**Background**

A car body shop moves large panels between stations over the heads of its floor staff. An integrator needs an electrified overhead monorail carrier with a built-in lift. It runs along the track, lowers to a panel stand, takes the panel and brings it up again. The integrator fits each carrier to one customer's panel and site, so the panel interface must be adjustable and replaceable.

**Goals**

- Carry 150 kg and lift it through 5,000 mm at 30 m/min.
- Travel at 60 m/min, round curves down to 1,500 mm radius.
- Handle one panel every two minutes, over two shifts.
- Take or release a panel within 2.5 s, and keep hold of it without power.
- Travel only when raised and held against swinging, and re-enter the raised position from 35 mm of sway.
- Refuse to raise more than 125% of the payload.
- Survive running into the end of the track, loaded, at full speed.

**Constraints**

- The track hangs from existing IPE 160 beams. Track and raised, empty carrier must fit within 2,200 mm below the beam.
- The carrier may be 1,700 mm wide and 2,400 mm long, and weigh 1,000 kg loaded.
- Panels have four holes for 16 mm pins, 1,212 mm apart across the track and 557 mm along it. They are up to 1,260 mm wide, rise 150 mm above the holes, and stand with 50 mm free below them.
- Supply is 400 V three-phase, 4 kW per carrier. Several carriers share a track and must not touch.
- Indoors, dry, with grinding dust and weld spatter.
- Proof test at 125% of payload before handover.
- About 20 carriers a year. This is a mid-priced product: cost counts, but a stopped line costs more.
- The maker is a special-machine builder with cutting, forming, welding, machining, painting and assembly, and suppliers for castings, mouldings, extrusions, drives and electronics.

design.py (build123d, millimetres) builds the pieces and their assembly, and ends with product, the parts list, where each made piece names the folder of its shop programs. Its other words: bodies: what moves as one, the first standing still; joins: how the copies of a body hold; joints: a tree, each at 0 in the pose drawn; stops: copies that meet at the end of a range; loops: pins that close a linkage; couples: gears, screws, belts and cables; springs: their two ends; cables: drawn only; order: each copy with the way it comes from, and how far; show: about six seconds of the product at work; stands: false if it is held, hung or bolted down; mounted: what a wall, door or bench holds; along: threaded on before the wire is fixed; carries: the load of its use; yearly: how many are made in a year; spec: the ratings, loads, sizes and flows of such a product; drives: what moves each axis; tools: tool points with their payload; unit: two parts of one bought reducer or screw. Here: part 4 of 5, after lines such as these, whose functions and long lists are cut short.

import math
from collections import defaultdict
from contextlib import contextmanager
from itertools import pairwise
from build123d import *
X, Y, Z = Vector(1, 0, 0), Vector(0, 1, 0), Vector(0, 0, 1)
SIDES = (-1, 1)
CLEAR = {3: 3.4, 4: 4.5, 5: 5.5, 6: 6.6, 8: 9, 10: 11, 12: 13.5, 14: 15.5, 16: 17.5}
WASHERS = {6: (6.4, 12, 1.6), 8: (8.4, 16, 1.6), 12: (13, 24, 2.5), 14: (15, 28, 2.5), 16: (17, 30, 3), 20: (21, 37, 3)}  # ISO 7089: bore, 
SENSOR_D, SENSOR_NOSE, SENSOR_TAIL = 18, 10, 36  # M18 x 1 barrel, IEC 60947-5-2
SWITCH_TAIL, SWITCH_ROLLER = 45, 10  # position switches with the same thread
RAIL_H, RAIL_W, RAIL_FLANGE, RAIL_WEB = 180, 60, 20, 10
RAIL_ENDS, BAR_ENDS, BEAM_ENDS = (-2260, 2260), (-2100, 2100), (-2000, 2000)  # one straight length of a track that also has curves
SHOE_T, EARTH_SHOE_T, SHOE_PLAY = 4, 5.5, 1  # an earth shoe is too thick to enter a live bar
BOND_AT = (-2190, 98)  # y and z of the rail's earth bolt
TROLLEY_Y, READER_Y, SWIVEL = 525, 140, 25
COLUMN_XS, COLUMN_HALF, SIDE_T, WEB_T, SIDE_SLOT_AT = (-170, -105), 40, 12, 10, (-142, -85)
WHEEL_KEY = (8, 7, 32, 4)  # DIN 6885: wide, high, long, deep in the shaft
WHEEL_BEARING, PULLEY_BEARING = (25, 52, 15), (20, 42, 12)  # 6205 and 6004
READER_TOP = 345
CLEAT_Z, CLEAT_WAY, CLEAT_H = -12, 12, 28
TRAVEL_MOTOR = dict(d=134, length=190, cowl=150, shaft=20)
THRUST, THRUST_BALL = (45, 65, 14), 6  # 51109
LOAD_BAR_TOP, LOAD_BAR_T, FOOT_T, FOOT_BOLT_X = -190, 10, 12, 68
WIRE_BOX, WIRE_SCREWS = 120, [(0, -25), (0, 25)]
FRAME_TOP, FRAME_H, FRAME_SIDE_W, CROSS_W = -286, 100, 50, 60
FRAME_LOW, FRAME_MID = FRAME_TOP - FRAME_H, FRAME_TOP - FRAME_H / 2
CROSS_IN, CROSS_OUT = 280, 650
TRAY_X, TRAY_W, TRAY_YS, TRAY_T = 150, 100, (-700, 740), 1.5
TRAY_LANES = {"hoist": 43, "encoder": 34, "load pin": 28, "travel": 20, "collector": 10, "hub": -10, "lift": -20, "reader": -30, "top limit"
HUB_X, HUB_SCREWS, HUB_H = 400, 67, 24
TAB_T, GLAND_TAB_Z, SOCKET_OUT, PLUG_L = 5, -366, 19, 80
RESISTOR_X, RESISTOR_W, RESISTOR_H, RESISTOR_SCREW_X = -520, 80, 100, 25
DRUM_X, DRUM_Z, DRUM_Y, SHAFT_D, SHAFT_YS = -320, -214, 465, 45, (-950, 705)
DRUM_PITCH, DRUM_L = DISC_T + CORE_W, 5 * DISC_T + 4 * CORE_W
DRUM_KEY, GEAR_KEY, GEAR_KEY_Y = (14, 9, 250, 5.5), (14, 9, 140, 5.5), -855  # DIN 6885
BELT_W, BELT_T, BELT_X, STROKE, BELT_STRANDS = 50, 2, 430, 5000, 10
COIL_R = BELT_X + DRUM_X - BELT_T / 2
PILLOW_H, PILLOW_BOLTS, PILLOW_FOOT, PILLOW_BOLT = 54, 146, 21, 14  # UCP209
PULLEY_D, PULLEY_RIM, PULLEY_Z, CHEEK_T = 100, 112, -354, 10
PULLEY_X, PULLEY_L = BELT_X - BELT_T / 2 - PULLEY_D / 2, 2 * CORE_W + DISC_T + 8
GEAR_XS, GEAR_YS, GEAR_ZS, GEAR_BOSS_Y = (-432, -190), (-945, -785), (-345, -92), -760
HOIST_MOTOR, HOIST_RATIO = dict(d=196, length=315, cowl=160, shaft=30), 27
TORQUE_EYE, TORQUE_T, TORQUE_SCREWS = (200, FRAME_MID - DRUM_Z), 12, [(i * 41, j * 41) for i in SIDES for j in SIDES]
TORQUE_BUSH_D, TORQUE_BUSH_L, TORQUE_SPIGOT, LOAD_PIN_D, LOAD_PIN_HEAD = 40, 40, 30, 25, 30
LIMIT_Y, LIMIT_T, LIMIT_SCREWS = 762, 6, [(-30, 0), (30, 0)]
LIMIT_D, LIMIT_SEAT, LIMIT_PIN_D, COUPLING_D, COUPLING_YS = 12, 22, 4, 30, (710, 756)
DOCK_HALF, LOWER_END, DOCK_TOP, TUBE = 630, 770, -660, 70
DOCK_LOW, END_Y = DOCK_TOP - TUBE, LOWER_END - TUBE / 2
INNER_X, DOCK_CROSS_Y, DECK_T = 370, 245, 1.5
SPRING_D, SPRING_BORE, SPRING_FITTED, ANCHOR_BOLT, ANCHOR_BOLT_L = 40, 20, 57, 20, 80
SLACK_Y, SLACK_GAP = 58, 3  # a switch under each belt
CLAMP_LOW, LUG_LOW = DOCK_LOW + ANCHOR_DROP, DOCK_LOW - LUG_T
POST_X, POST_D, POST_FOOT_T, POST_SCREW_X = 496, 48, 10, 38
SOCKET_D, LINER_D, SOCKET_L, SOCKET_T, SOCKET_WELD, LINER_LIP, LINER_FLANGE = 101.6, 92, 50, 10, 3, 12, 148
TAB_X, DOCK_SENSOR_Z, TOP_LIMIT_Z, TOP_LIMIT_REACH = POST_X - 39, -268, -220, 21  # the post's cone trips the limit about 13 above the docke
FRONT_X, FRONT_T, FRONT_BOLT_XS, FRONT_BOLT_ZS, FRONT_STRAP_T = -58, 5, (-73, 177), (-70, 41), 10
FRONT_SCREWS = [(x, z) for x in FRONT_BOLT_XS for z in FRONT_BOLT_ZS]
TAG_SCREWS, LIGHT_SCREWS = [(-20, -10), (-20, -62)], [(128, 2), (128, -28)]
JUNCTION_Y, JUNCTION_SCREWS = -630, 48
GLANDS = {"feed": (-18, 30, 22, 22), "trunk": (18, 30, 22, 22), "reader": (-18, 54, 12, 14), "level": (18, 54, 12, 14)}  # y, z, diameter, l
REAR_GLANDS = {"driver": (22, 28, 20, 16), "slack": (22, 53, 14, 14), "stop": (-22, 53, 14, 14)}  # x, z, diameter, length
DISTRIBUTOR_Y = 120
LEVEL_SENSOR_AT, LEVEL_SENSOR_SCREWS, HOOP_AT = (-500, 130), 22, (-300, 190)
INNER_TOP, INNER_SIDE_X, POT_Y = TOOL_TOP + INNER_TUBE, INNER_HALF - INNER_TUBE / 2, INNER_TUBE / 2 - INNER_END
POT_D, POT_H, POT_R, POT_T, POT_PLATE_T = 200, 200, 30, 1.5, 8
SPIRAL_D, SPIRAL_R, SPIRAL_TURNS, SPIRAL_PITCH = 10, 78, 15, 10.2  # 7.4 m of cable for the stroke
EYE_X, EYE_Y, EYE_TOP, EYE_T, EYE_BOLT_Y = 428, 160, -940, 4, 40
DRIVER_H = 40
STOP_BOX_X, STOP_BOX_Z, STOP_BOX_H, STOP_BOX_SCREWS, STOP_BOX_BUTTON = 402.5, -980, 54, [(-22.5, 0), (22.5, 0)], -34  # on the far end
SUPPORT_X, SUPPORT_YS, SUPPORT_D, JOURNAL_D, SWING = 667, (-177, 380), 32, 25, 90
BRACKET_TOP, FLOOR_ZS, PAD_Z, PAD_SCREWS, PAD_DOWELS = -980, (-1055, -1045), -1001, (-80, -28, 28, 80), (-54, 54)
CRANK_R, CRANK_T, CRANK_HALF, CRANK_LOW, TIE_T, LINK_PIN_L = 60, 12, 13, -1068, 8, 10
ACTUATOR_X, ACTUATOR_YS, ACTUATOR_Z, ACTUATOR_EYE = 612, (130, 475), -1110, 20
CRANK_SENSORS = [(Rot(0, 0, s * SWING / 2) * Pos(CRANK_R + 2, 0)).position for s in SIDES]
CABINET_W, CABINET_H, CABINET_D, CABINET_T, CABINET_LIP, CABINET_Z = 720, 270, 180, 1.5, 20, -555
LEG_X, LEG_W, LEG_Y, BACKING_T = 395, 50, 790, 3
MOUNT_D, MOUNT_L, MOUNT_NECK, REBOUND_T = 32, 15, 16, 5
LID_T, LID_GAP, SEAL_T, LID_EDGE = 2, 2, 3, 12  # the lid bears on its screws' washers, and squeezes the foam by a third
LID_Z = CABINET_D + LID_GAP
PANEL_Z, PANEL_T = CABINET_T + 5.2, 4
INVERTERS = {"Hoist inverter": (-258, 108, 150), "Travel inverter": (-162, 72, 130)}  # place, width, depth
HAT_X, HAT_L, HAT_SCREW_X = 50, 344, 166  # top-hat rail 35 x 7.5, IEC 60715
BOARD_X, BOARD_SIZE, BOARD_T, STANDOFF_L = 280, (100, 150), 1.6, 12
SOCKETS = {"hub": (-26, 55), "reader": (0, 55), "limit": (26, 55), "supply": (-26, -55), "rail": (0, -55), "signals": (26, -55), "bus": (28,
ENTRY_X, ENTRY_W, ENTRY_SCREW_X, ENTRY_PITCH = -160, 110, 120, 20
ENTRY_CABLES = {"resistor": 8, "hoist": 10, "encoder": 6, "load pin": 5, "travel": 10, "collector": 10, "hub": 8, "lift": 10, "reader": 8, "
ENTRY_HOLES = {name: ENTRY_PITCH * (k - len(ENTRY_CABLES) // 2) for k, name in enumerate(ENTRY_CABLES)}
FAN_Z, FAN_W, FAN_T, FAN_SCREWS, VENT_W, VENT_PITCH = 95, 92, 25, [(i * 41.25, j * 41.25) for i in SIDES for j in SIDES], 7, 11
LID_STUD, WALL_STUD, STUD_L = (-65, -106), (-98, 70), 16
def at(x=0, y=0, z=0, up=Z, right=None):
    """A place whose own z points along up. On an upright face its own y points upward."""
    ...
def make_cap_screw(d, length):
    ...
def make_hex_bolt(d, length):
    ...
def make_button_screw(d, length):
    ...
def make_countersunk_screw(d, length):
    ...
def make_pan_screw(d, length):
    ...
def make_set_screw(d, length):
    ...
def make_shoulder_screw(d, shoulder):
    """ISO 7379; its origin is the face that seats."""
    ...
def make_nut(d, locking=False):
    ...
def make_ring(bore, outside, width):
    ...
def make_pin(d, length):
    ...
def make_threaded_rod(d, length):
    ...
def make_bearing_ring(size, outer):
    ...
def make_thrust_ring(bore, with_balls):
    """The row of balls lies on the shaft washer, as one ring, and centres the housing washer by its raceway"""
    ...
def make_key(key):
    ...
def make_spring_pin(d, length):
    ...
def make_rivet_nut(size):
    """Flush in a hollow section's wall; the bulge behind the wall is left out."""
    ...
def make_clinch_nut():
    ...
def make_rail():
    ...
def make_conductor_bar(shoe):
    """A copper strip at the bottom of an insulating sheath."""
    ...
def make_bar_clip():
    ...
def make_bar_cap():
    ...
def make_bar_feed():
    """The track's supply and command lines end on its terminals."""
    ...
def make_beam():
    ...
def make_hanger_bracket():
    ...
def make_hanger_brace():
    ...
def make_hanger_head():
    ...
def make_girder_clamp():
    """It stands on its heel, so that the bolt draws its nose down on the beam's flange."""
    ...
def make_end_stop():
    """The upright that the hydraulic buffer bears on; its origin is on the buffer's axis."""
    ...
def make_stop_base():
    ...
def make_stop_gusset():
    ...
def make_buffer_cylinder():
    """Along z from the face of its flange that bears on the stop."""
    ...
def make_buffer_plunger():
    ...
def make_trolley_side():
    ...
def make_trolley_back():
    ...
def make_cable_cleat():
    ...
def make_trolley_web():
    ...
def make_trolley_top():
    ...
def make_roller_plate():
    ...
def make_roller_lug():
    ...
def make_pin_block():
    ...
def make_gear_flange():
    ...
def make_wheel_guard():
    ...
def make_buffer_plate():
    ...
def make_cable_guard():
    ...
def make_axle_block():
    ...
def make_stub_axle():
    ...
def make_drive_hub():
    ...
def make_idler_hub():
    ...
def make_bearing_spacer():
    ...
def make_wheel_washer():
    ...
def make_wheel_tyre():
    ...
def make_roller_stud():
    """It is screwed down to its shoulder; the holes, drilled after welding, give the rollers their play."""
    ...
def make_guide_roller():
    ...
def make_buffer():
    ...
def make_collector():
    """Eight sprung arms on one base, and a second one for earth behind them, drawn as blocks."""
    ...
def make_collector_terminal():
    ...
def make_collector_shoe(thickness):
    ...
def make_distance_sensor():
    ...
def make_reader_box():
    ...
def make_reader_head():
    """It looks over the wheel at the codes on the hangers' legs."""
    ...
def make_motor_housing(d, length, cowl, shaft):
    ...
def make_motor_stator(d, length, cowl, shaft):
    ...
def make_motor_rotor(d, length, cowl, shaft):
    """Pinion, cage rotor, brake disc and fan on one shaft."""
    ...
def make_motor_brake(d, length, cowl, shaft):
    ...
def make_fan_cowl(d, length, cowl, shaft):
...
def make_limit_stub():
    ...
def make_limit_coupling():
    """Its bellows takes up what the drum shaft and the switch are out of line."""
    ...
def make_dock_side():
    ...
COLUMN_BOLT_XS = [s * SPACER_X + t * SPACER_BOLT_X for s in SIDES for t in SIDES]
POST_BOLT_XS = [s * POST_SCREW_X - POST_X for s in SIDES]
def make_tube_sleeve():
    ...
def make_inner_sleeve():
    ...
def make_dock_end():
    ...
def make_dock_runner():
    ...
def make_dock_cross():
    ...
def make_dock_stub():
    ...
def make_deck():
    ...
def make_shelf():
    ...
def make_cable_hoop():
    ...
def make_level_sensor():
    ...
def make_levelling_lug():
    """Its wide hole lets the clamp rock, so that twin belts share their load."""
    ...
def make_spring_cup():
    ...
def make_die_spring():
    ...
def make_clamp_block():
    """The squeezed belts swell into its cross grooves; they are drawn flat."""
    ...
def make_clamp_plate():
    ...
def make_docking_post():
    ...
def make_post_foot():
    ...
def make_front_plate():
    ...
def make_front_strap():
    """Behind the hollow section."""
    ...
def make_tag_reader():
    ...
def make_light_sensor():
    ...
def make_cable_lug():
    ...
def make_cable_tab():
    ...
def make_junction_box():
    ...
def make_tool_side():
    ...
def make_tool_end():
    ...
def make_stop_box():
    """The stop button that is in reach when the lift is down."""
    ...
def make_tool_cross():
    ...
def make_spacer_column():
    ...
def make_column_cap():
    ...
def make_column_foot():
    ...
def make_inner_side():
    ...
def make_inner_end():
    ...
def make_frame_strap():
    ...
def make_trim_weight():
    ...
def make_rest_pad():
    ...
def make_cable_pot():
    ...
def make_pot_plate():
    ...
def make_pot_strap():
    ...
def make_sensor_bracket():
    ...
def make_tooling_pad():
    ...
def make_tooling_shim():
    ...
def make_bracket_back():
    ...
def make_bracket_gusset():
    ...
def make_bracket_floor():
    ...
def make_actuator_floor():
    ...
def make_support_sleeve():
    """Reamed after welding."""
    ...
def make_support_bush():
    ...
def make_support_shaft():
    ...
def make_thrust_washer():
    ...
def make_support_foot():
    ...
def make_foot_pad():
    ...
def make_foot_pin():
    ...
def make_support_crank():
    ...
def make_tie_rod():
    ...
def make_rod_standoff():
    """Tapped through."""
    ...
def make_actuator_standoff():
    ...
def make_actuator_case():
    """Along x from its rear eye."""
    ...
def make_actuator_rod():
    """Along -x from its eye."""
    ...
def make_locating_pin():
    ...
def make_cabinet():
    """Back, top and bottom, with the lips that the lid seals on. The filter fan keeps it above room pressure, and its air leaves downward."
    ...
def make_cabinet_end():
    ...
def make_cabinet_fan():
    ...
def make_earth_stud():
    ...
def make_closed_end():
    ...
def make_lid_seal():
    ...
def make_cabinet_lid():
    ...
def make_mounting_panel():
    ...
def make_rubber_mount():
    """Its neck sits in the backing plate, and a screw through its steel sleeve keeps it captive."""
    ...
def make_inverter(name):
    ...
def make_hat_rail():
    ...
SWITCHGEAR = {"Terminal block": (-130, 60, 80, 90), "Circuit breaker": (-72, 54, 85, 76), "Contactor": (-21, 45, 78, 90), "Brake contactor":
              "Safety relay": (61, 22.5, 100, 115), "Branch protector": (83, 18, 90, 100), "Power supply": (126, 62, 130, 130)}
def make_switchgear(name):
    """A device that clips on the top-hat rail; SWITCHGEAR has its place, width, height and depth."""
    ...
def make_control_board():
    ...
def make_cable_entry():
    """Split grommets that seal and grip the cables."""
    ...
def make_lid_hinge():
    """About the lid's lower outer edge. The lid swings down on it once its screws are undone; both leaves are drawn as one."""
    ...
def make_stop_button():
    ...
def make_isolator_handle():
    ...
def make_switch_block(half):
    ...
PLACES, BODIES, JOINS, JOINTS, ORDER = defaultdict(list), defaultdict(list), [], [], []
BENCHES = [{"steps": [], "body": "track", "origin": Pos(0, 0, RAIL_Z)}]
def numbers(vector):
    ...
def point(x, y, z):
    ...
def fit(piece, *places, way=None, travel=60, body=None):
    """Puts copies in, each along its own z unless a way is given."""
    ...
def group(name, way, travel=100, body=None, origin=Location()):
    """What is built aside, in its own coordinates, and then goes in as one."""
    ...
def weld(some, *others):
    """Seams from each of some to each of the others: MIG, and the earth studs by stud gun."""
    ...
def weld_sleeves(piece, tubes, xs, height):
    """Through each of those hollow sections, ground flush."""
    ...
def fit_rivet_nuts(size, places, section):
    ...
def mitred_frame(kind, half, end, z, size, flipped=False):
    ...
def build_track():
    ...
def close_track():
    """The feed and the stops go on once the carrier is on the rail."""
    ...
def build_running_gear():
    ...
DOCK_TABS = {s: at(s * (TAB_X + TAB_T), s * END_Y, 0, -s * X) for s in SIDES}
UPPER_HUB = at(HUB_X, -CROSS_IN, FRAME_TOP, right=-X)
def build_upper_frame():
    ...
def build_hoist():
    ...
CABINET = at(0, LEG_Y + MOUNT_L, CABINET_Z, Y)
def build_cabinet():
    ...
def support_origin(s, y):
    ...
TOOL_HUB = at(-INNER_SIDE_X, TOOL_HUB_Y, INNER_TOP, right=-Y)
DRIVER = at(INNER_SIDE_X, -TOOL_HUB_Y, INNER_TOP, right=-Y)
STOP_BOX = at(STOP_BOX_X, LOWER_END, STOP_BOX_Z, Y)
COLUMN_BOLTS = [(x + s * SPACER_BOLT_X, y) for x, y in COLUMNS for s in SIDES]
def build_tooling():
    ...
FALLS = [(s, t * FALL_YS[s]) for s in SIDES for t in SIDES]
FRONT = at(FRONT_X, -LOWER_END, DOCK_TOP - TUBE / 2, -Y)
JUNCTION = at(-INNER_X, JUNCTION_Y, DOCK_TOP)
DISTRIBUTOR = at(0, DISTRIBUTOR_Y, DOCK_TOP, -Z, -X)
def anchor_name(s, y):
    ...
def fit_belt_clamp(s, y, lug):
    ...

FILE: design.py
def build_docking_frame():
    level = DOCK_TOP - TUBE / 2
    with group("docking unit", Z):
        with group("docking frame", Z):
            ends, sides = mitred_frame("Dock", DOCK_HALF, LOWER_END, level, TUBE)
            weld_sleeves("Tube sleeve", ends[-1] + ends[1], COLUMN_BOLT_XS + POST_BOLT_XS, TUBE)
            runners = {s: weld(fit("Dock runner", at(s * INNER_X, 0, level, right=Y), travel=80), *ends.values()) for s in SIDES}
            weld(fit("Dock cross", *(at(0, s * DOCK_CROSS_Y, level) for s in SIDES), travel=80), *runners.values())
            for s in SIDES:
                weld(fit("Dock stub", at(s * (DOCK_HALF + INNER_X - TUBE / 2) / 2, 0, level), travel=80), sides[s], runners[s])
            lugs = [weld(fit("Levelling lug", at(s * BELT_X, y, LUG_LOW, right=s * X), way=-Z), runners[s]) for s, y in FALLS]
            deck = weld(fit("Deck", at(z=DOCK_TOP)), *runners.values(), ends[1])
            weld(fit("Shelf", at(z=DOCK_TOP)), sides[-1], runners[-1])
            weld(fit("Cable hoop", at(*HOOP_AT, DOCK_TOP + DECK_T, -Y), way=Z), deck)
            weld(fit("Cable lug", at(-255, -END_Y + 20, DOCK_TOP, -Y), way=Z) + fit("Cable tab", at(-180, -END_Y + 20, DOCK_TOP, -Y), way=Z), ends[-1])
        for s, name in zip(SIDES, ("front post", "rear post")):
            place = at(s * POST_X, s * END_Y, DOCK_TOP, right=-s * X)
            with group(name, Z):
                foot = fit("Post foot", place)
                weld(fit("Docking post", place * Pos(0, 0, POST_FOOT_T)), foot)
            fit("Cap screw M10x100", *(place * Pos(t * POST_SCREW_X, 0, POST_FOOT_T) for t in SIDES), travel=110)
            fit("Lock nut M10", *(place * at(t * POST_SCREW_X, 0, -TUBE, -Z, Y) for t in SIDES))
        for (s, y), lug in zip(FALLS, lugs):
            fit_belt_clamp(s, y, lug)
        fit("Switch distributor", DISTRIBUTOR)
        fit("Cap screw M5x35", *(DISTRIBUTOR * Pos(s * HUB_SCREWS, 0, HUB_H) for s in SIDES))
        fit("Lock nut M5", *(DISTRIBUTOR * at(s * HUB_SCREWS, 0, -DECK_T, -Z) for s in SIDES))
        fit("Wire eye", at(z=DOCK_TOP + DECK_T))
        fit("Lock nut M6", at(z=DOCK_TOP, up=-Z))
        fit("Level sensor", at(*LEVEL_SENSOR_AT, DOCK_TOP + DECK_T))
        screws = [at(*LEVEL_SENSOR_AT, DOCK_TOP) * Pos(0, s * LEVEL_SENSOR_SCREWS) for s in SIDES]
        fit("Cap screw M5x35", *(place * Pos(0, 0, DECK_T + 24) for place in screws))
        fit("Lock nut M5", *(place * at(up=-Z) for place in screws))
        fit_rivet_nuts(5, [JUNCTION * Pos(0, s * JUNCTION_SCREWS) for s in SIDES], runners[-1])
        fit("Junction box", JUNCTION)
        fit("Cap screw M5x16", *(JUNCTION * Pos(0, s * JUNCTION_SCREWS, 4) for s in SIDES))
        fit("Front plate", FRONT)
        fit("Front strap", *(FRONT * Pos(x, 0, -TUBE - FRONT_STRAP_T) for x in FRONT_BOLT_XS), way=Y, travel=30)
        fit("Cap screw M6x90, thread lock", *(FRONT * Pos(x, y, FRONT_T) for x, y in FRONT_SCREWS), travel=100)
        fit("Tag reader", FRONT * Pos(0, 0, FRONT_T))
        fit("Light sensor", FRONT * Pos(0, 0, FRONT_T))
        fit("Cap screw M5x30", *(FRONT * Pos(x, y, FRONT_T + 26) for x, y in TAG_SCREWS + LIGHT_SCREWS))
    fit("Bolt M10x90, thread lock", *(at(x, y, DOCK_TOP, right=Y) for x, y in COLUMN_BOLTS), travel=100)


build_track()
with group("carrier", -Y, TROLLEY_Y + 200 - RAIL_ENDS[0], "frame"):
    build_upper_frame()
    build_hoist()
    build_cabinet()
    build_running_gear()
close_track()
with group("lift frame", -Z, 500, "lift frame"):
    build_tooling()
    build_docking_frame()
ORDER += BENCHES[0]["steps"]



CABLES = []
BLACK_LEAD, BLUE_LEAD, GREY_LEAD, EARTH_LEAD = "black rubber", "#6fb0dc plastic", "#8f9496 plastic", "#9db52a plastic"


def run(radius, *route):
    """Straight legs with round corners. A body's name in the route holds for the points after it."""
    points = []
    for item in route:
        if isinstance(item, str):
            body = item
        else:
            points.append((body, Vector(item)))
    ways = [(b - a).normalized() for (_, a), (_, b) in pairwise(points)]
    through = [(*points[0], ways[0])]
    for (body, corner), (before, after) in zip(points[1:], pairwise(ways)):
        reach = radius * math.tan(math.radians(before.get_angle(after)) / 2)
        through += [(body, corner - before * reach, before), (body, corner + after * reach, after)] if reach > 0.1 else []
    return through + [(*points[-1], ways[-1])]


def lay(d, finish, through):
    CABLES.append({"d": d, "finish": finish, "through": [[body, point(*p), numbers(way)] for body, p, way in through]})


def cable(d, finish, *route, bend=3.1):
    lay(d, finish, run(bend * d, *route))


def on(place, *points):
    return [(place * Pos(*p)).position for p in points]


def into_cabinet(name, x, y, z, *inside):
    """From above the cabinet through the cable's own grommet."""
    entry = (ENTRY_X + ENTRY_HOLES[name], inside[0][1], ENTRY_W)
    top = on(CABINET, entry)[0]
    return [(x, y, z), (top.X, top.Y, z), *on(CABINET, *dict.fromkeys([entry, *inside]))]


def lane(name, d):
    return TRAY_X + TRAY_LANES[name], FRAME_TOP + TRAY_T + d / 2 + 0.5


def along_tray(name, y, z, *inside):
    """Comes into its lane of the tray, which leads to the cabinet."""
    x, floor = lane(name, ENTRY_CABLES[name])
    return [(x, y, z), (x, y, floor), *into_cabinet(name, x, TRAY_YS[1] + 20, floor, *inside)]


def to_board(socket, y, z=ENTRY_W):
    x, row = BOARD_X + SOCKETS[socket][0], SOCKETS[socket][1]
    return [(x, y, z), (x, row, z), (x, row, PANEL_Z + STANDOFF_L + BOARD_T)]


def terminal(device, side, offset, z):
    """A point on a device's upper or lower face, so far right of its middle."""
    x, half = (INVERTERS[device][0], 62) if device in INVERTERS else (HAT_X + SWITCHGEAR[device][0], SWITCHGEAR[device][2] / 2)
    return x + offset, side * half, z

def to_device(device, offset, y, z):
    x, face, _ = terminal(device, math.copysign(1, y), offset, z)
    return [(x, y, z), (x, face, z)]


def to_inverter(name):
    return [(ENTRY_X + ENTRY_HOLES[name], 62, ENTRY_W)]


def to_hub(hub, k, x, y, z):
    port = on(hub, hub_port(k))[0]
    return [(x or port.X, y or port.Y, z), (port.X, port.Y, z), port]


def lay_belts():
    strand = BELT_W / BELT_STRANDS
    off = (strand - BELT_T) / 2
    for s, middle in FALLS:
        for y in (middle + t * DRUM_PITCH / 2 + strand * (k + 0.5) - BELT_W / 2 for t in SIDES for k in range(BELT_STRANDS)):
            x, end = s * (BELT_X + off), (anchor_name(s, middle), Vector(s * (BELT_X + off), y, FALL_TOPS[s] - 8 * (s > 0)), -Z)
            if s < 0:
                lay(strand, BLACK_LEAD, [("frame", Vector(x, y, DRUM_Z), -Z), end])
            else:
                over = run(PULLEY_D / 2 + strand / 2, "frame", (DRUM_X, y, DRUM_Z - COIL_R - strand / 2), (x, y, PULLEY_Z + x - PULLEY_X + 1.5), (x, y, PULLEY_Z - 10))
                lay(strand, BLACK_LEAD, over[:-1] + [end])


def wire_trolleys():
    x, (near, far) = COLUMN_XS[0] - CLEAT_H / 2, (s * CLEAT_WAY - TROLLEY_Y for s in SIDES)
    cable(10, BLACK_LEAD, "drive trolley", (COLUMN_XS[1], -612, 60), (x, -612, 60), (x, near, 50), (x, near, -50), "frame", (-175, -626, -95), (-135, -626, -160),
          *along_tray("collector", -626, -160, *to_device("Terminal block", -22, 98, 66)))
    cable(10, BLACK_LEAD, "drive trolley", (-225, -345, 220 - GLAND_L), (-225, -345, 165), (-205, -465, 168), (x, far, 115), (x, far, -65), "frame", (-172, -610, -122), (-130, -610, -172),
          *along_tray("travel", -610, -172, *to_inverter("travel")))
    cable(8, "#4a2fa8 plastic", "reader trolley", (-150, READER_Y - 51, READER_TOP + 28), (-150, 55, READER_TOP + 28), (-178, 30, 250), (-212, 45, 150), (-184, 88, 30), (-148, 88, -70), "frame",
          (-142, 80, -165), *along_tray("reader", 80, -165, *to_board("reader", 106, 134)))
    cable(5, BLACK_LEAD, "drive trolley", (-121, -577, 50), (-121, -577, -120), "frame", (-121, -645, -145), (330, -645, -145), *to_hub(UPPER_HUB, 3, 0, -400, -200))


def wire_upper_frame():
    box = sum(GEAR_YS) / 2 + 58 + GLAND_L
    cable(10, BLACK_LEAD, "frame", (85, box, -98), (85, -745, -98), *along_tray("hoist", -745, -98, *to_inverter("hoist")))
    cable(6, "#3c8a4a plastic", "frame", (60, box, -98), (60, -725, -98), *along_tray("encoder", -725, -98, *to_inverter("encoder")))
    x, y, z = DRUM_X + TORQUE_EYE[0], GEAR_BOSS_Y + (TORQUE_T - TORQUE_BUSH_L) / 2 - LOAD_PIN_HEAD - 0.5, FRAME_MID
    cable(5, GREY_LEAD, "frame", (x, y, z), (x, y - 20, z), (lane("load pin", 5)[0], y - 20, z), *along_tray("load pin", -735, z, *to_device("Hoist inverter", 30, 84, 140)))
    cable(8, GREY_LEAD, "frame", *on(UPPER_HUB, (HUB_SCREWS + 21, 0, HUB_H / 2), (140, 0, HUB_H / 2), (170, 0, 65)), *along_tray("hub", -CROSS_IN, FRAME_TOP + 65, *to_board("hub", 110, 152)))
    x, y, z = RESISTOR_X, CROSS_IN - 15 + GLAND_L, FRAME_TOP + RESISTOR_H / 2
    cable(8, BLACK_LEAD, "frame", (x, y, z), (x, 760, z), (x + 110, 950, -340), *into_cabinet("resistor", 210, 950, -340, *to_inverter("resistor")))

    def on_limit(y, z):
        return DRUM_X + 42, LIMIT_Y + LIMIT_T + y, DRUM_Z + z

    cable(6, GREY_LEAD, "frame", on_limit(30, 8), *into_cabinet("limit", 20, *on_limit(30, 8)[1:], *to_board("limit", 96, 122)))
    cable(6, BLUE_LEAD, "frame", on_limit(30, 24), *into_cabinet("safety", 40, *on_limit(30, 24)[1:], *to_device("Terminal block", 25, 104, 72)))
    front, rear = (on(tab, *((0, TOP_LIMIT_Z, TAB_T + SWITCH_TAIL + out) for out in (0, 20))) for tab in DOCK_TABS.values())
    x, floor = lane("top limit", 5)
    _, y, z = on_limit(14, -24)
    cable(5, BLUE_LEAD, "frame", *front, (front[1].X, -END_Y, -304), (-330, -715, -304), (x, -715, -304), (x, -715, -250), (x, -660, -250), (x, -600, floor), (x, y, floor), (x - 60, y, z), on_limit(14, -24))
    cable(5, BLUE_LEAD, "frame", *rear, (300, on_limit(14, -8)[1], TOP_LIMIT_Z), (250, *on_limit(14, -8)[1:]), on_limit(14, -8))
    front, rear = (on(tab, *((0, DOCK_SENSOR_Z, TAB_T + SENSOR_TAIL + out) for out in (0, 20))) for tab in DOCK_TABS.values())
    cable(5, BLACK_LEAD, "frame", *front, (front[1].X, -END_Y, -362), (-330, -695, -362), (300, -695, -362), (300, -695, -245), *to_hub(UPPER_HUB, 1, 0, -560, -215))
    cable(5, BLACK_LEAD, "frame", *rear, (rear[1].X, 680, DOCK_SENSOR_Z), (POST_X, 600, -205), (POST_X, -190, -205), *to_hub(UPPER_HUB, 0, 0, -190, -205))
    port = on(UPPER_HUB, hub_port(6))[0]
    cable(5, BLACK_LEAD, "frame", (0, -WIRE_BOX / 2, -240), (0, -200, -240), (0, -200, -300), (port.X, -200, -300), *to_hub(UPPER_HUB, 6, 0, -200, -220))


def wire_lift_frame():
    glands = {name: on(JUNCTION, (40 + long, y, z))[0] for name, (y, z, _, long) in GLANDS.items()}
    feed, trunk, reader, level = glands.values()
    floor, plug = INNER_TOP + POT_PLATE_T + 24, GLAND_TAB_Z - SOCKET_OUT + 12 - PLUG_L
    coil = [("lift frame", Vector(0, POT_Y, floor + SPIRAL_PITCH * k / 4) + Vector(SPIRAL_R, 0).rotate(Axis.Z, 90 * k), Y.rotate(Axis.Z, 90 * k)) for k in range(4 * SPIRAL_TURNS + 1)]
    down = Vector(0, POT_Y) + Vector(SPIRAL_R + 13, 0).rotate(Axis.Z, -120)
    lay(SPIRAL_D, BLACK_LEAD, run(31, "lift frame", feed, feed + X * 45, (-235, -640, -578), (-140, -620, -590), down - Z * 670, down + Z * floor, (22, POT_Y - 81, floor)) + coil
        + run(31, "lift frame", (SPIRAL_R - 18, POT_Y + 45, floor + SPIRAL_PITCH * SPIRAL_TURNS + 20), (0, POT_Y, -637), "frame", (-38, POT_Y, -565), (0, POT_Y, plug - 30), (0, POT_Y, plug)))
    cable(10, BLACK_LEAD, "frame", (0, POT_Y, GLAND_TAB_Z + TAB_T + 7), (0, POT_Y, -300), (64, POT_Y, -300), (64, POT_Y, -190), *along_tray("lift", POT_Y, -190, *to_device("Terminal block", 8, 92, 52)))
    cable(8, BLACK_LEAD, "lift frame", trunk, trunk + X * 40, (trunk.X + 40, trunk.Y, -790), (-300, -150, -790), *on(TOOL_HUB, (150, 0, HUB_H / 2), (HUB_SCREWS + 21, 0, HUB_H / 2)))
    cable(5, BLACK_LEAD, "lift frame", *on(FRONT, (-62, -11, 18), (-158, -11, 18), (-158, 42, 18)), (-216, -680, DOCK_TOP + 7), reader + X * 40, reader)
    start, rise, (x, y) = Vector(*LEVEL_SENSOR_AT, DOCK_TOP + DECK_T) + Vector(8, 0, 14), Vector(1, 0, 1).normalized(), HOOP_AT
    cable(6, "#5b6063 plastic", "lift frame", start + rise * 45, start + rise * 150, (x, y + 60, -590), (x, y + 60, DOCK_TOP + 6), (x, -500, DOCK_TOP + 6), (level.X + 40, -560, level.Z), level + X * 40, level)
    cable(6, "#a9cfd6 plastic", "lift frame", *on(FRONT, (108, 34, 18), (108, 117, 18), (220, 117, 25), (220, -13, 43), (60, -13, 43), (25, -13, 18), (-1, -13, 18)), bend=8)
    high = INNER_TOP + 70
    for s, side in zip(SIDES, ("left", "right")):
        def to_tool_hub(j, x, y):
            k, lane = 2 * j + (s > 0), 300 - 6 * j
            if s < 0:
                return [(-x, y, high), *to_hub(TOOL_HUB, k, -x, 0, high)]
            return [(x, y, -940), (x, lane, -940), (x, lane, -990), (-290, lane, -990), *to_hub(TOOL_HUB, k, -290, 0, high)]

        for j, p in enumerate(CRANK_SENSORS, 1):
            start, out = on(support_origin(s, SUPPORT_YS[1]), (p.X, p.Y, FLOOR_ZS[1] + SENSOR_TAIL), (p.X, p.Y, -940))
            cable(5, BLACK_LEAD, "lift frame", start, out, *dict.fromkeys([(s * (428 + 6 * j), out.Y, -940), *to_tool_hub(j, 428 + 6 * j, out.Y)]))
        lead = [(s * EYE_X, EYE_Y, EYE_TOP + SENSOR_TAIL), (s * EYE_X, EYE_Y, high)]
        cable(5, BLUE_LEAD, "lift frame", *lead, *(to_tool_hub(0, EYE_X, EYE_Y)[1:] if s < 0 else [(EYE_X, 300, high), *to_tool_hub(0, EYE_X, EYE_Y)[2:]]))
        port = on(DRIVER, (30 * s, 0, DRIVER_H + 14))[0]
        loop = run(38, f"{side} actuator", (s * 640.5, 318, ACTUATOR_Z + 3), "lift frame", (s * 675, 318, -1066), (s * 747, 322, -1066), (s * 747, 322, -1150), (s * 700, 232, -1150), (s * 700, 232, -1095))
        lay(6, BLUE_LEAD, loop[:-1] + run(19, "lift frame", (s * 700, 232, -1090), (s * 700, 232, -1045), (s * 425, 232, -1045), (s * 425, 232, -990), (305, port.Y, -990),
                                          (305, port.Y, high + 20), (port.X, port.Y, high + 20), port))


def wire_anchors():
    """The slack switches' distributor, the actuators' driver and the lower stop button each have a cable to the junction box."""
    for s, middle in FALLS:
        for t in SIDES:
            y, outer = middle + t * SLACK_Y, t * middle > 0
            port = on(DISTRIBUTOR, hub_port((middle > 0) + 2 * ((2 + (not outer)) if s < 0 else int(outer))))[0]
            x, z, row = s * (375 - 12 * outer), -752 - 8 * outer, port.Y + math.copysign(30 + 8 * outer, middle)
            cable(5, BLACK_LEAD, "lift frame", (s * BELT_X, y, LUG_LOW - SWITCH_TAIL), (s * BELT_X, y, -810), (x, y, -810), (x, y, z), (x, row, z), (port.X, row, z), (port.X, port.Y, z + 20), port)
    driver, slack, stop = (on(JUNCTION, (x, 38 + long, z))[0] for x, z, _, long in REAR_GLANDS.values())
    cable(8, BLACK_LEAD, "lift frame", driver, driver + Y * 70, (-280, driver.Y + 70, driver.Z), (-280, driver.Y + 70, -775), (-180, -270, -775), (300, -270, -800),
          *on(DRIVER, (150, 15, 24), (HUB_SCREWS + 5, 15, 24)))
    cable(5, BLUE_LEAD, "lift frame", slack, slack + Y * 25, (-315, slack.Y + 25, slack.Z), (-315, slack.Y + 25, -742), (-240, -100, -742), (-240, DISTRIBUTOR_Y, -742),
          *on(DISTRIBUTOR, (150, 0, HUB_H / 2), (HUB_SCREWS + 21, 0, HUB_H / 2)))
    box, out = on(STOP_BOX, *((x, STOP_BOX_BUTTON, STOP_BOX_H / 2) for x in (48, 110)))
    cable(5, BLUE_LEAD, "lift frame", stop, stop + Y * 110, (-322, stop.Y + 110, stop.Z), (-322, stop.Y + 110, -770), (-322, 650, -770), (out.X, 650, -770), (out.X, 650, -945), (out.X, out.Y, -945), out, box)


def wire_cabinet():
    def wire(d, *points, finish=BLACK_LEAD):
        cable(d, finish, "frame", *on(CABINET, *points))

    def link(d, first, second, y, z, finish=BLUE_LEAD):
        """From one (device, offset) to another, along the lane at y."""
        wire(d, *to_device(*first, y, z)[::-1], *to_device(*second, y, z), finish=finish)

    def leaves(device, offset, y, z):
        return to_device(device, offset, y, z)[::-1]

    terminals, breaker, contactor, brakes, relay, protector, supply = SWITCHGEAR
    hoist, travel = INVERTERS
    behind_lid, wall, (stud_y, stud_z) = LID_Z - 48, -CABINET_W / 2, WALL_STUD
    # What goes to the lid lies in a loop along its hinges
    wire(6, *leaves(terminals, -20, -78, 80), (-290, -78, 80), (-290, -78, 119), (-35, -78, 113), (-35, -78, behind_lid))  # terminals to isolator
    wire(6, (-5, -92, behind_lid), (-5, -92, 104), (-280, -92, 104), (-280, -92, 60), *to_device(breaker, -10, -92, 60))  # isolator to breaker
    wire(3, *leaves(terminals, -26, -106, 72), (-300, -106, 72), (-300, -106, 140), (*LID_STUD, 140), (*LID_STUD, LID_Z - STUD_L), finish=EARTH_LEAD)
    wire(4, (100, -88, behind_lid), (100, -88, 118), (200, -88, 118), (200, -88, 92), *to_device(relay, 0, -88, 92), finish=BLUE_LEAD)  # stop button to safety relay
    wire(3, *leaves(terminals, -26, -104, 18), (-280, -104, 18), (-312, stud_y, stud_z), (wall + CABINET_T + STUD_L, stud_y, stud_z), finish=EARTH_LEAD)  # the cabinet's earth
    wire(4, (wall - STUD_L, stud_y, stud_z), (-LEG_X, stud_y, stud_z), (-LEG_X, stud_y, LEG_W - MOUNT_L + STUD_L), finish=EARTH_LEAD)  # the frame's earth, past the rubber mounts
    # 400 V
    link(6, (breaker, 10), (contactor, 0), 66, 62, BLACK_LEAD)
    link(4, (breaker, -14), (supply, 22), 96, 20, BLACK_LEAD)
    link(6, (contactor, -14), (travel, 26), -112, 66, BLACK_LEAD)
    link(6, (contactor, -4), (hoist, 26), -122, 66, BLACK_LEAD)
    link(5, (travel, -22), (hoist, 40), -80, 128, BLACK_LEAD)  # DC link
    # 24 V and its protected branches
    link(4, (supply, -10), (protector, 0), 80, 28)
    link(4, (protector, 0), (contactor, 15), 62, 50)  # the actuators' branch, through the contactor's fourth pole
    link(4, (contactor, 15), (terminals, 24), -58, 28)
    link(5, (protector, 0), (terminals, 24), 80, 38)  # the branches of the lift frame's sensors and of the fan and safety chain
    wire(4, *leaves(protector, 0, -90, 60), *to_board("supply", -90, 60), finish=BLUE_LEAD)
    wire(3, *leaves(terminals, -26, 84, 20), (FAN_T / 2 + wall, 84, 20), (FAN_T / 2 + wall, 84, 70), (FAN_T / 2 + wall, FAN_W / 2, 70), finish=BLUE_LEAD)  # fan
    # Safety chain, and what the relay cuts
    link(4, (terminals, 14), (relay, 0), -70, 42)  # the lower stop button and the final limits
    link(5, (relay, 0), (travel, 26), 78, 86)  # safe torque off, two channels
    link(5, (relay, 0), (hoist, -40), 86, 94)  # safe torque off, two channels
    link(3, (relay, 0), (contactor, 15), 70, 80)  # coil and mirror contact
    link(3, (relay, 0), (brakes, 0), 62, 72)  # coil and mirror contact
    link(4, (brakes, -10), (travel, 33), -100, 50, BLACK_LEAD)  # the travel brake's circuit
    link(4, (brakes, 10), (hoist, 50), -108, 50, BLACK_LEAD)  # the hoist brake's circuit
    link(3, (terminals, -20), (hoist, 50), 76, 60)  # the slack switches, to the inverter's enable for lowering
    # Control board
    wire(3, *leaves(relay, 0, -80, 104), *to_board("signals", -80, 104), finish=BLUE_LEAD)
    wire(5, *leaves(terminals, 0, -100, 20), (190, -100, 20), *to_board("rail", -100, 70), finish=GREY_LEAD)
    wire(4, *to_board("bus", -116, 126)[::-1], (-100, -116, 126), *to_device(travel, 0, -100, 134), finish=GREY_LEAD)  # bus and enable
    link(4, (travel, -14), (hoist, 10), -88, 138, GREY_LEAD)  # bus and enable
    link(4, (travel, 33), (terminals, -10), -76, 34, GREY_LEAD)  # the bus, on to the lift frame


WIRE_TOP = (0, 0, LOAD_BAR_TOP - WIRE_BOX - 10)
cable(1, "stainless steel", "frame", WIRE_TOP, "lift frame", (0, 0, DOCK_TOP + DECK_T + 27.5))
lay_belts()
wire_trolleys()
wire_upper_frame()
wire_lift_frame()
wire_anchors()
wire_cabinet()
cable(4, EARTH_LEAD, "track", (-RAIL_WEB / 2 - 6, *BOND_AT), (-24, *BOND_AT), (-24, BAR_ENDS[0] - 50, BOND_AT[1]))


def copies(name, piece):
    return [place * piece for place in PLACES[name]]


if __name__ == "__main__":
    assembly = Compound(children=[
        *copies("Beam", make_beam()),  # Beam
        *copies("Hanger bracket", make_hanger_bracket()),  # Hanger bracket
        *copies("Hanger brace", make_hanger_brace()),  # Hanger brace
        *copies("Hanger head", make_hanger_head()),  # Hanger head
        *copies("Bolt M16x30, thread lock", make_hex_bolt(16, 30)),  # Bolt M16x30, thread lock
        *copies("Girder clamp", make_girder_clamp()),  # Girder clamp
        *copies("Bolt M12x30, thread lock", make_hex_bolt(12, 30)),  # Bolt M12x30, thread lock
        *copies("Rail", make_rail()),  # Rail
        *copies("Button screw M10x25, thread lock", make_button_screw(10, 25)),  # Button screw M10x25, thread lock
        *copies("Bar clip", make_bar_clip()),  # Bar clip
        *copies("Bar feed", make_bar_feed()),  # Bar feed
        *copies("Bar cap", make_bar_cap()),  # Bar cap
        *copies("Button screw M5x16", make_button_screw(5, 16)),  # Button screw M5x16
        *copies("Conductor bar", make_conductor_bar(SHOE_T)),  # Conductor bar
        *copies("Earth bar", make_conductor_bar(EARTH_SHOE_T)),  # Earth bar
        *copies("Front cross", make_front_cross()),  # Front cross
        *copies("Frame cross", make_frame_cross()),  # Frame cross
        *copies("Frame sleeve", make_frame_sleeve()),  # Frame sleeve
        *copies("Frame side", make_frame_side()),  # Frame side
        *copies("Bearing pad", make_bearing_pad()),  # Bearing pad
        *copies("Outrigger", make_outrigger()),  # Outrigger
        *copies("Cabinet leg", make_cabinet_leg()),  # Cabinet leg
        *copies("Pulley cheek", make_pulley_cheek()),  # Pulley cheek
        *copies("Socket plate", make_socket_plate()),  # Socket plate
        *copies("Docking socket", make_docking_socket()),  # Docking socket
        *copies("Cabinet backing", make_cabinet_backing()),  # Cabinet backing
        *copies("Earth stud", make_earth_stud()),  # Earth stud
        *copies("Sensor tab", make_sensor_tab()),  # Sensor tab
        *copies("Gland tab", make_gland_tab()),  # Gland tab
        *copies("Torque post", make_torque_post()),  # Torque post
        *copies("Limit bracket", make_limit_bracket()),  # Limit bracket
        *copies("Skirt side", make_skirt_side()),  # Skirt side
        *copies("Lock nut M6", make_nut(6, locking=True)),  # Lock nut M6
        *copies("Rivet nut M6", make_rivet_nut(6)),  # Rivet nut M6
        *copies("Skirt end", make_skirt_end()),  # Skirt end
        *copies("Skirt lug", make_skirt_lug()),  # Skirt lug
        *copies("Skirt rim", make_skirt_rim()),  # Skirt rim
        *copies("Washer M6", make_ring(*WASHERS[6])),  # Washer M6
        *copies("Cap screw M6x25, thread lock", make_cap_screw(6, 25)),  # Cap screw M6x25, thread lock
        *copies("Socket liner", make_socket_liner()),  # Socket liner
        *copies("Slotted liner", make_slotted_liner()),  # Slotted liner
        *copies("Liner screw, thread lock", make_shoulder_screw(10, LINER_LIP)),  # Liner screw, thread lock
        *copies("Proximity sensor", make_sensor()),  # Proximity sensor
        *copies("Top limit switch", make_top_limit_switch()),  # Top limit switch
        *copies("Cable socket", make_cable_socket()),  # Cable socket
        *copies("Cable plug", make_cable_plug()),  # Cable plug
        *copies("Rivet nut M5", make_rivet_nut(5)),  # Rivet nut M5
        *copies("Cable tray", make_cable_tray()),  # Cable tray
        *copies("Button screw M5x12", make_button_screw(5, 12)),  # Button screw M5x12
        *copies("Sensor hub", make_sensor_hub()),  # Sensor hub
        *copies("Cap screw M5x35", make_cap_screw(5, 35)),  # Cap screw M5x35
        *copies("Bearing shim", make_bearing_shim()),  # Bearing shim
        *copies("Drum shaft", make_drum_shaft()),  # Drum shaft
        *copies("Pillow block", make_pillow_block()),  # Pillow block
        *copies("Pillow block inner ring", make_pillow_ring()),  # Pillow block inner ring
        *copies("Set screw M6x6, thread lock", make_set_screw(6, 6)),  # Set screw M6x6, thread lock
        *copies("Drum spacer", make_drum_spacer()),  # Drum spacer
        *copies("Drum key", make_key(DRUM_KEY)),  # Drum key
        *copies("Drum disc", make_drum_disc()),  # Drum disc
        *copies("Drum core", make_drum_core()),  # Drum core
        *copies("Drum tie rod", make_threaded_rod(10, 300)),  # Drum tie rod
        *copies("Lock nut M10", make_nut(10, locking=True)),  # Lock nut M10
        *copies("Belt anchor", make_belt_anchor()),  # Belt anchor
        *copies("Countersunk screw M6x25, thread lock", make_countersunk_screw(6, 25)),  # Countersunk screw M6x25, thread lock
        *copies("Belt coil", make_belt_coil()),  # Belt coil
        *copies("Gear spacer", make_gear_spacer()),  # Gear spacer
        *copies("Gear key", make_key(GEAR_KEY)),  # Gear key
        *copies("Hoist motor housing", make_motor_housing(**HOIST_MOTOR)),  # Hoist motor housing
        *copies("Hoist motor stator", make_motor_stator(**HOIST_MOTOR)),  # Hoist motor stator
        *copies("Hoist brake", make_motor_brake(**HOIST_MOTOR)),  # Hoist brake
        *copies("Hoist fan cowl", make_fan_cowl(**HOIST_MOTOR)),  # Hoist fan cowl
        *copies("Hoist terminal box", make_hoist_terminal_box()),  # Hoist terminal box
        *copies("Hoist motor rotor", make_motor_rotor(**HOIST_MOTOR)),  # Hoist motor rotor
        *copies("Hoist oil plug", make_oil_plug()),  # Hoist oil plug
        *copies("Hoist gear case", make_hoist_gear_case()),  # Hoist gear case
        *copies("Hoist gear shaft", make_hoist_gear_shaft()),  # Hoist gear shaft
        *copies("Torque arm", make_torque_arm()),  # Torque arm
        *copies("Cap screw M12x30, thread lock", make_cap_screw(12, 30)),  # Cap screw M12x30, thread lock
        *copies("Torque bush", make_torque_bush()),  # Torque bush
        *copies("Shaft washer", make_shaft_washer()),  # Shaft washer
        *copies("Bolt M16x40, thread lock", make_hex_bolt(16, 40)),  # Bolt M16x40, thread lock
        *copies("Limit stub", make_limit_stub()),  # Limit stub
        *copies("Shaft pin", make_spring_pin(LIMIT_PIN_D, SHAFT_D)),  # Shaft pin
        *copies("Limit coupling", make_limit_coupling()),  # Limit coupling
        *copies("Coupling pin", make_spring_pin(LIMIT_PIN_D, COUPLING_D)),  # Coupling pin
        *copies("Bolt M14x45, thread lock", make_hex_bolt(PILLOW_BOLT, 45)),  # Bolt M14x45, thread lock
        *copies("Load pin, thread lock", make_load_pin()),  # Load pin, thread lock
        *copies("Washer M16", make_ring(*WASHERS[16])),  # Washer M16
        *copies("Washer M8", make_ring(*WASHERS[8])),  # Washer M8
        *copies("Washer M12", make_ring(*WASHERS[12])),  # Washer M12
        *copies("Washer M14", make_ring(*WASHERS[14])),  # Washer M14
        *copies("Geared limit switch", make_limit_switch()),  # Geared limit switch
        *copies("Limit switch shaft", make_limit_shaft()),  # Limit switch shaft
        *copies("Bolt M6x16, thread lock", make_hex_bolt(6, 16)),  # Bolt M6x16, thread lock
        *copies("Belt pulley", make_belt_pulley()),  # Belt pulley
        *copies("Bearing 6004 inner ring", make_bearing_ring(PULLEY_BEARING, outer=False)),  # Bearing 6004 inner ring
        *copies("Bearing 6004 outer ring", make_bearing_ring(PULLEY_BEARING, outer=True)),  # Bearing 6004 outer ring
        *copies("Pulley axle", make_pulley_axle()),  # Pulley axle
        *copies("Pulley spacer", make_pulley_spacer()),  # Pulley spacer
        *copies("Keeper plate", make_keeper_plate()),  # Keeper plate
        *copies("Bolt M6x14, thread lock", make_hex_bolt(6, 14)),  # Bolt M6x14, thread lock
        *copies("Cabinet", make_cabinet()),  # Cabinet
        *copies("Closed end", make_closed_end()),  # Closed end
        *copies("Cabinet end", make_cabinet_end()),  # Cabinet end
        *copies("Clinch nut M5", make_clinch_nut()),  # Clinch nut M5
        *copies("Rubber mount", make_rubber_mount()),  # Rubber mount
        *copies("Rebound washer", make_ring(CLEAR[6], MOUNT_D, REBOUND_T)),  # Rebound washer
        *copies("Button screw M6x45", make_button_screw(6, 45)),  # Button screw M6x45
        *copies("Nut M6", make_nut(6)),  # Nut M6
        *copies("Mounting panel", make_mounting_panel()),  # Mounting panel
        *copies("Board standoff", make_ring(3, 4.2, STANDOFF_L)),  # Board standoff
        *copies("Top-hat rail", make_hat_rail()),  # Top-hat rail
        *copies("Terminal block", make_switchgear("Terminal block")),  # Terminal block
        *copies("Circuit breaker", make_switchgear("Circuit breaker")),  # Circuit breaker
        *copies("Contactor", make_switchgear("Contactor")),  # Contactor
        *copies("Brake contactor", make_switchgear("Brake contactor")),  # Brake contactor
        *copies("Branch protector", make_switchgear("Branch protector")),  # Branch protector
        *copies("Safety relay", make_switchgear("Safety relay")),  # Safety relay
        *copies("Power supply", make_switchgear("Power supply")),  # Power supply
        *copies("Pan screw M4x6", make_pan_screw(4, 6)),  # Pan screw M4x6
        *copies("Hoist inverter", make_inverter("Hoist inverter")),  # Hoist inverter
        *copies("Pan screw M4x8", make_pan_screw(4, 8)),  # Pan screw M4x8
        *copies("Travel inverter", make_inverter("Travel inverter")),  # Travel inverter
        *copies("Control board", make_control_board()),  # Control board
        *copies("Pan screw M3x6", make_pan_screw(3, 6)),  # Pan screw M3x6
        *copies("Cabinet fan", make_cabinet_fan()),  # Cabinet fan
        *copies("Cable entry", make_cable_entry()),  # Cable entry
        *copies("Braking resistor", make_braking_resistor()),  # Braking resistor
        *copies("Button screw M5x10", make_button_screw(5, 10)),  # Button screw M5x10
        *copies("Lid seal", make_lid_seal()),  # Lid seal
        *copies("Cabinet lid", make_cabinet_lid()),  # Cabinet lid
        *copies("Lid hinge", make_lid_hinge()),  # Lid hinge
        *copies("Captive washer", make_ring(5.2, 8.7, LID_GAP)),  # Captive washer
        *copies("Isolator handle", make_isolator_handle()),  # Isolator handle
        *copies("Isolator", make_switch_block(26)),  # Isolator
        *copies("Stop button", make_stop_button()),  # Stop button
        *copies("Stop contact block", make_switch_block(16)),  # Stop contact block
        *copies("Load bar foot", make_load_bar_foot()),  # Load bar foot
        *copies("Swivel boss", make_swivel_boss()),  # Swivel boss
        *copies("Load bar plate", make_load_bar_plate()),  # Load bar plate
        *copies("Tow plate", make_tow_plate()),  # Tow plate
        *copies("Swivel bush", make_swivel_bush()),  # Swivel bush
        *copies("Swivel stop", make_pin(10, 40)),  # Swivel stop
        *copies("Grease nipple", make_grease_nipple()),  # Grease nipple
        *copies("Bolt M12x130", make_hex_bolt(12, 130)),  # Bolt M12x130
        *copies("Wire encoder", make_wire_encoder()),  # Wire encoder
        *copies("Cap screw M6x20", make_cap_screw(6, 20)),  # Cap screw M6x20
        *copies("Pin block", make_pin_block()),  # Pin block
        *copies("Trolley side", make_trolley_side()),  # Trolley side
        *copies("Trolley back", make_trolley_back()),  # Trolley back
        *copies("Trolley web", make_trolley_web()),  # Trolley web
        *copies("Roller plate", make_roller_plate()),  # Roller plate
        *copies("Trolley top", make_trolley_top()),  # Trolley top
        *copies("Gear flange", make_gear_flange()),  # Gear flange
        *copies("Wheel guard", make_wheel_guard()),  # Wheel guard
        *copies("Cable guard", make_cable_guard()),  # Cable guard
        *copies("Guide roller", make_guide_roller()),  # Guide roller
        *copies("Roller stud", make_roller_stud()),  # Roller stud
        *copies("Travel motor housing", make_motor_housing(**TRAVEL_MOTOR)),  # Travel motor housing
        *copies("Travel motor stator", make_motor_stator(**TRAVEL_MOTOR)),  # Travel motor stator
        *copies("Travel brake", make_motor_brake(**TRAVEL_MOTOR)),  # Travel brake
        *copies("Travel fan cowl", make_fan_cowl(**TRAVEL_MOTOR)),  # Travel fan cowl
        *copies("Travel terminal box", make_travel_terminal_box()),  # Travel terminal box
        *copies("Travel motor rotor", make_motor_rotor(**TRAVEL_MOTOR)),  # Travel motor rotor
        *copies("Travel gear case", make_travel_gear_case()),  # Travel gear case
        *copies("Travel gear shaft", make_travel_gear_shaft()),  # Travel gear shaft
        *copies("Cap screw M8x30, thread lock", make_cap_screw(8, 30)),  # Cap screw M8x30, thread lock
        *copies("Wheel key", make_key(WHEEL_KEY)),  # Wheel key
        *copies("Drive hub", make_drive_hub()),  # Drive hub
        *copies("Wheel tyre", make_wheel_tyre()),  # Wheel tyre
        *copies("Wheel washer", make_wheel_washer()),  # Wheel washer
        *copies("Cap screw M10x25, thread lock", make_cap_screw(10, 25)),  # Cap screw M10x25, thread lock
        *copies("Collector", make_collector()),  # Collector
        *copies("Collector shoe", make_collector_shoe(SHOE_T)),  # Collector shoe
        *copies("Earth shoe", make_collector_shoe(EARTH_SHOE_T)),  # Earth shoe
        *copies("Collector terminal", make_collector_terminal()),  # Collector terminal
        *copies("Cap screw M6x16, thread lock", make_cap_screw(6, 16)),  # Cap screw M6x16, thread lock
        *copies("Distance sensor", make_distance_sensor()),  # Distance sensor
        *copies("Cap screw M6x35", make_cap_screw(6, 35)),  # Cap screw M6x35
        *copies("Cable cleat", make_cable_cleat()),  # Cable cleat
        *copies("Buffer", make_buffer()),  # Buffer
        *copies("Axle block", make_axle_block()),  # Axle block
        *copies("Buffer plate", make_buffer_plate()),  # Buffer plate
        *copies("Roller lug", make_roller_lug()),  # Roller lug
        *copies("Stub axle", make_stub_axle()),  # Stub axle
        *copies("Washer M20", make_ring(*WASHERS[20])),  # Washer M20
        *copies("Lock nut M20", make_nut(20, locking=True)),  # Lock nut M20
        *copies("Idler hub", make_idler_hub()),  # Idler hub
        *copies("Bearing 6205 inner ring", make_bearing_ring(WHEEL_BEARING, outer=False)),  # Bearing 6205 inner ring
        *copies("Bearing 6205 outer ring", make_bearing_ring(WHEEL_BEARING, outer=True)),  # Bearing 6205 outer ring
        *copies("Bearing spacer", make_bearing_spacer()),  # Bearing spacer
        *copies("Reader box", make_reader_box()),  # Reader box
        *copies("Reader head", make_reader_head()),  # Reader head
        *copies("Cap screw M5x65", make_cap_screw(5, 65)),  # Cap screw M5x65
        *copies("Tow pin", make_tow_pin()),  # Tow pin
        *copies("Pin washer", make_pin_washer()),  # Pin washer
        *copies("Thrust bearing shaft washer", make_thrust_ring(THRUST[0], True)),  # Thrust bearing shaft washer
        *copies("Thrust bearing housing washer", make_thrust_ring(THRUST[0] + 2, False)),  # Thrust bearing housing washer
        *copies("Swivel pin", make_swivel_pin()),  # Swivel pin
        *copies("Lock nut M12", make_nut(12, locking=True)),  # Lock nut M12
        *copies("End stop", make_end_stop()),  # End stop
        *copies("Stop base", make_stop_base()),  # Stop base
        *copies("Stop gusset", make_stop_gusset()),  # Stop gusset
        *copies("Cap screw M10x30, thread lock", make_cap_screw(10, 30)),  # Cap screw M10x30, thread lock
        *copies("Buffer cylinder", make_buffer_cylinder()),  # Buffer cylinder

        *copies("Buffer plunger", make_buffer_plunger()),  # Buffer plunger
        *copies("Cap screw M8x20, thread lock", make_cap_screw(8, 20)),  # Cap screw M8x20, thread lock
        *copies("Tool end", make_tool_end()),  # Tool end
        *copies("Tool side", make_tool_side()),  # Tool side
        *copies("Tool cross", make_tool_cross()),  # Tool cross
        *copies("Tube sleeve", make_tube_sleeve()),  # Tube sleeve
        *copies("Tooling pad", make_tooling_pad()),  # Tooling pad
        *copies("Stop box", make_stop_box()),  # Stop box
        *copies("Tooling shim", make_tooling_shim()),  # Tooling shim
        *copies("Bracket floor", make_bracket_floor()),  # Bracket floor
        *copies("Support sleeve", make_support_sleeve()),  # Support sleeve
        *copies("Bracket back", make_bracket_back()),  # Bracket back
        *copies("Bracket gusset", make_bracket_gusset()),  # Bracket gusset
        *copies("Support bush", make_support_bush()),  # Support bush
        *copies("Pad dowel", make_pin(8, 24)),  # Pad dowel
        *copies("Support shaft", make_support_shaft()),  # Support shaft
        *copies("Support foot", make_support_foot()),  # Support foot
        *copies("Foot pad", make_foot_pad()),  # Foot pad
        *copies("Foot pin, thread lock", make_foot_pin()),  # Foot pin, thread lock
        *copies("Countersunk screw M5x16, thread lock", make_countersunk_screw(5, 16)),  # Countersunk screw M5x16, thread lock
        *copies("Support crank", make_support_crank()),  # Support crank
        *copies("Crank pin", make_spring_pin(5, 45)),  # Crank pin
        *copies("Thrust washer", make_thrust_washer()),  # Thrust washer
        *copies("Lock nut M16", make_nut(16, locking=True)),  # Lock nut M16
        *copies("Actuator floor", make_actuator_floor()),  # Actuator floor
        *copies("Actuator standoff", make_actuator_standoff()),  # Actuator standoff
        *copies("Locating pin", make_locating_pin()),  # Locating pin
        *copies("Crank stop", make_spring_pin(8, 20)),  # Crank stop
        *copies("Tie rod", make_tie_rod()),  # Tie rod
        *copies("Rod standoff", make_rod_standoff()),  # Rod standoff
        *copies("Link pin, thread lock", make_shoulder_screw(10, LINK_PIN_L)),  # Link pin, thread lock
        *copies("Actuator case", make_actuator_case()),  # Actuator case
        *copies("Actuator rod", make_actuator_rod()),  # Actuator rod
        *copies("Actuator pin, thread lock", make_shoulder_screw(10, ACTUATOR_EYE)),  # Actuator pin, thread lock
        *copies("Sensor bracket", make_sensor_bracket()),  # Sensor bracket
        *copies("Part sensor", make_sensor()),  # Part sensor
        *copies("Inner end", make_inner_end()),  # Inner end
        *copies("Inner side", make_inner_side()),  # Inner side
        *copies("Inner sleeve", make_inner_sleeve()),  # Inner sleeve
        *copies("Frame strap", make_frame_strap()),  # Frame strap
        *copies("Bolt M10x150", make_hex_bolt(10, 150)),  # Bolt M10x150
        *copies("Trim weight", make_trim_weight()),  # Trim weight
        *copies("Bolt M12x100", make_hex_bolt(12, 100)),  # Bolt M12x100
        *copies("Rest pad", make_rest_pad()),  # Rest pad
        *copies("Countersunk screw M6x30, thread lock", make_countersunk_screw(6, 30)),  # Countersunk screw M6x30, thread lock
        *copies("Pot plate", make_pot_plate()),  # Pot plate
        *copies("Cable pot", make_cable_pot()),  # Cable pot
        *copies("Pot strap", make_pot_strap()),  # Pot strap
        *copies("Actuator driver", make_actuator_driver()),  # Actuator driver
        *copies("Cap screw M8x80, thread lock", make_cap_screw(8, 80)),  # Cap screw M8x80, thread lock
        *copies("Column foot", make_column_foot()),  # Column foot
        *copies("Spacer column", make_spacer_column()),  # Spacer column
        *copies("Column cap", make_column_cap()),  # Column cap
        *copies("Bolt M10x80, thread lock", make_hex_bolt(10, 80)),  # Bolt M10x80, thread lock
        *copies("Dock end", make_dock_end()),  # Dock end
        *copies("Dock side", make_dock_side()),  # Dock side
        *copies("Dock runner", make_dock_runner()),  # Dock runner
        *copies("Dock cross", make_dock_cross()),  # Dock cross
        *copies("Dock stub", make_dock_stub()),  # Dock stub
        *copies("Levelling lug", make_levelling_lug()),  # Levelling lug
        *copies("Deck", make_deck()),  # Deck
        *copies("Shelf", make_shelf()),  # Shelf
        *copies("Cable hoop", make_cable_hoop()),  # Cable hoop
        *copies("Cable lug", make_cable_lug()),  # Cable lug
        *copies("Cable tab", make_cable_tab()),  # Cable tab
        *copies("Post foot", make_post_foot()),  # Post foot
        *copies("Docking post", make_docking_post()),  # Docking post
        *copies("Cap screw M10x100", make_cap_screw(10, 100)),  # Cap screw M10x100
        *copies("Clamp block", make_clamp_block()),  # Clamp block
        *copies("Slack switch", make_slack_switch()),  # Slack switch
        *copies("Die spring", make_die_spring()),  # Die spring
        *copies("Spring cup", make_spring_cup()),  # Spring cup
        *copies("Anchor bolt, thread lock", make_shoulder_screw(ANCHOR_BOLT, ANCHOR_BOLT_L)),  # Anchor bolt, thread lock
        *copies("Switch distributor", make_sensor_hub()),  # Switch distributor
        *copies("Left belt fall", make_belt_fall(-1)),  # Left belt fall
        *copies("Clamp plate", make_clamp_plate()),  # Clamp plate
        *copies("Right belt fall", make_belt_fall(1)),  # Right belt fall
        *copies("Wire eye", make_wire_eye()),  # Wire eye
        *copies("Level sensor", make_level_sensor()),  # Level sensor
        *copies("Lock nut M5", make_nut(5, locking=True)),  # Lock nut M5
        *copies("Junction box", make_junction_box()),  # Junction box
        *copies("Cap screw M5x16", make_cap_screw(5, 16)),  # Cap screw M5x16
        *copies("Front plate", make_front_plate()),  # Front plate
        *copies("Front strap", make_front_strap()),  # Front strap
        *copies("Cap screw M6x90, thread lock", make_cap_screw(6, 90)),  # Cap screw M6x90, thread lock
        *copies("Tag reader", make_tag_reader()),  # Tag reader
        *copies("Light sensor", make_light_sensor()),  # Light sensor
        *copies("Cap screw M5x30", make_cap_screw(5, 30)),  # Cap screw M5x30
        *copies("Bolt M10x90, thread lock", make_hex_bolt(10, 90)),  # Bolt M10x90, thread lock
    ])


# ---- The product

S235, S355, ALLOY = "mild steel S235", "structural steel S355", "alloy steel 42CrMo4"
YELLOW, ORANGE, CREAM, GREY, DARK = "#f2dc05 paint", "#e5681c paint", "#d6d3bd paint", "#9fb4c0 paint", "#33373c paint"
ZINC, BLACK, PALE = "zinc steel", "blackened steel", "#d4d6d6 paint"
MADE = [
    ("aluminium 6063-T6", "aluminium", ["Rail"]),
    (S235, CREAM, ["Hanger bracket", "Hanger brace", "Hanger head", "End stop", "Stop base", "Stop gusset"]),
    (S235, ORANGE, ["Pin block", "Trolley side", "Trolley back", "Trolley web", "Roller plate", "Trolley top", "Gear flange", "Wheel guard", "Cable guard", "Axle block", "Buffer plate", "Roller lug"]),
    (S235, DARK, ["Load bar foot", "Load bar plate", "Swivel boss", "Tow plate", "Torque arm"]),
    ("steel DC01", "#1b1c1f paint", ["Cable pot"]),
    (S235, YELLOW, ["Front cross", "Frame cross", "Frame sleeve", "Tube sleeve", "Inner sleeve", "Frame side", "Bearing pad", "Outrigger", "Cabinet leg", "Cabinet backing", "Pulley cheek", "Socket plate", "Docking socket", "Sensor tab", "Gland tab", "Torque post",
                    "Limit bracket", "Skirt side", "Skirt end", "Skirt rim", "Skirt lug", "Dock end", "Dock side", "Dock runner", "Dock cross", "Dock stub", "Levelling lug", "Deck", "Shelf", "Cable hoop",
                    "Cable lug", "Cable tab", "Front plate", "Front strap", "Tool end", "Tool side", "Tool cross", "Tooling pad", "Sensor bracket", "Inner end", "Inner side", "Frame strap", "Trim weight",
                    "Pot plate", "Pot strap", "Column foot", "Spacer column", "Column cap"]),
    (S235, GREY, ["Bracket floor", "Actuator floor", "Bracket back", "Bracket gusset", "Support sleeve", "Actuator standoff", "Locating pin", "Support foot", "Support crank", "Tie rod", "Rod standoff"]),
    (S355, GREY, ["Support shaft"]),
    (S355, BLACK, ["Docking post", "Post foot"]),
    (S235, ZINC, ["Drive hub", "Idler hub", "Bearing spacer", "Wheel washer", "Drum spacer", "Gear spacer", "Shaft washer", "Belt anchor", "Belt pulley", "Pulley spacer",
                  "Keeper plate", "Clamp block", "Clamp plate", "Spring cup", "Tooling shim", "Bearing shim", "Thrust washer", "Pin washer", "Mounting panel"]),
    (ALLOY, BLACK, ["Stub axle", "Swivel pin", "Tow pin", "Pulley axle"]),
    ("steel C45", "steel", ["Drum shaft", "Limit stub"]),
    ("phosphor bronze", "bronze", ["Swivel bush", "Support bush"]),
    ("aluminium 5052-H32", "#e4e6e8 paint", ["Drum disc"]),
    ("aluminium 6061-T6", "aluminium", ["Drum core"]),
    ("acetal (POM)", "#efe9d2 plastic", ["Socket liner", "Slotted liner", "Rest pad", "Foot pad"]),
    ("galvanised steel DX51D", ZINC, ["Cable tray"]),
    ("steel DC01", PALE, ["Cabinet", "Cabinet end", "Closed end", "Cabinet lid"]),
    ("foam", "black rubber", ["Lid seal"]),
    ("FR4", "green", ["Control board"]),
]
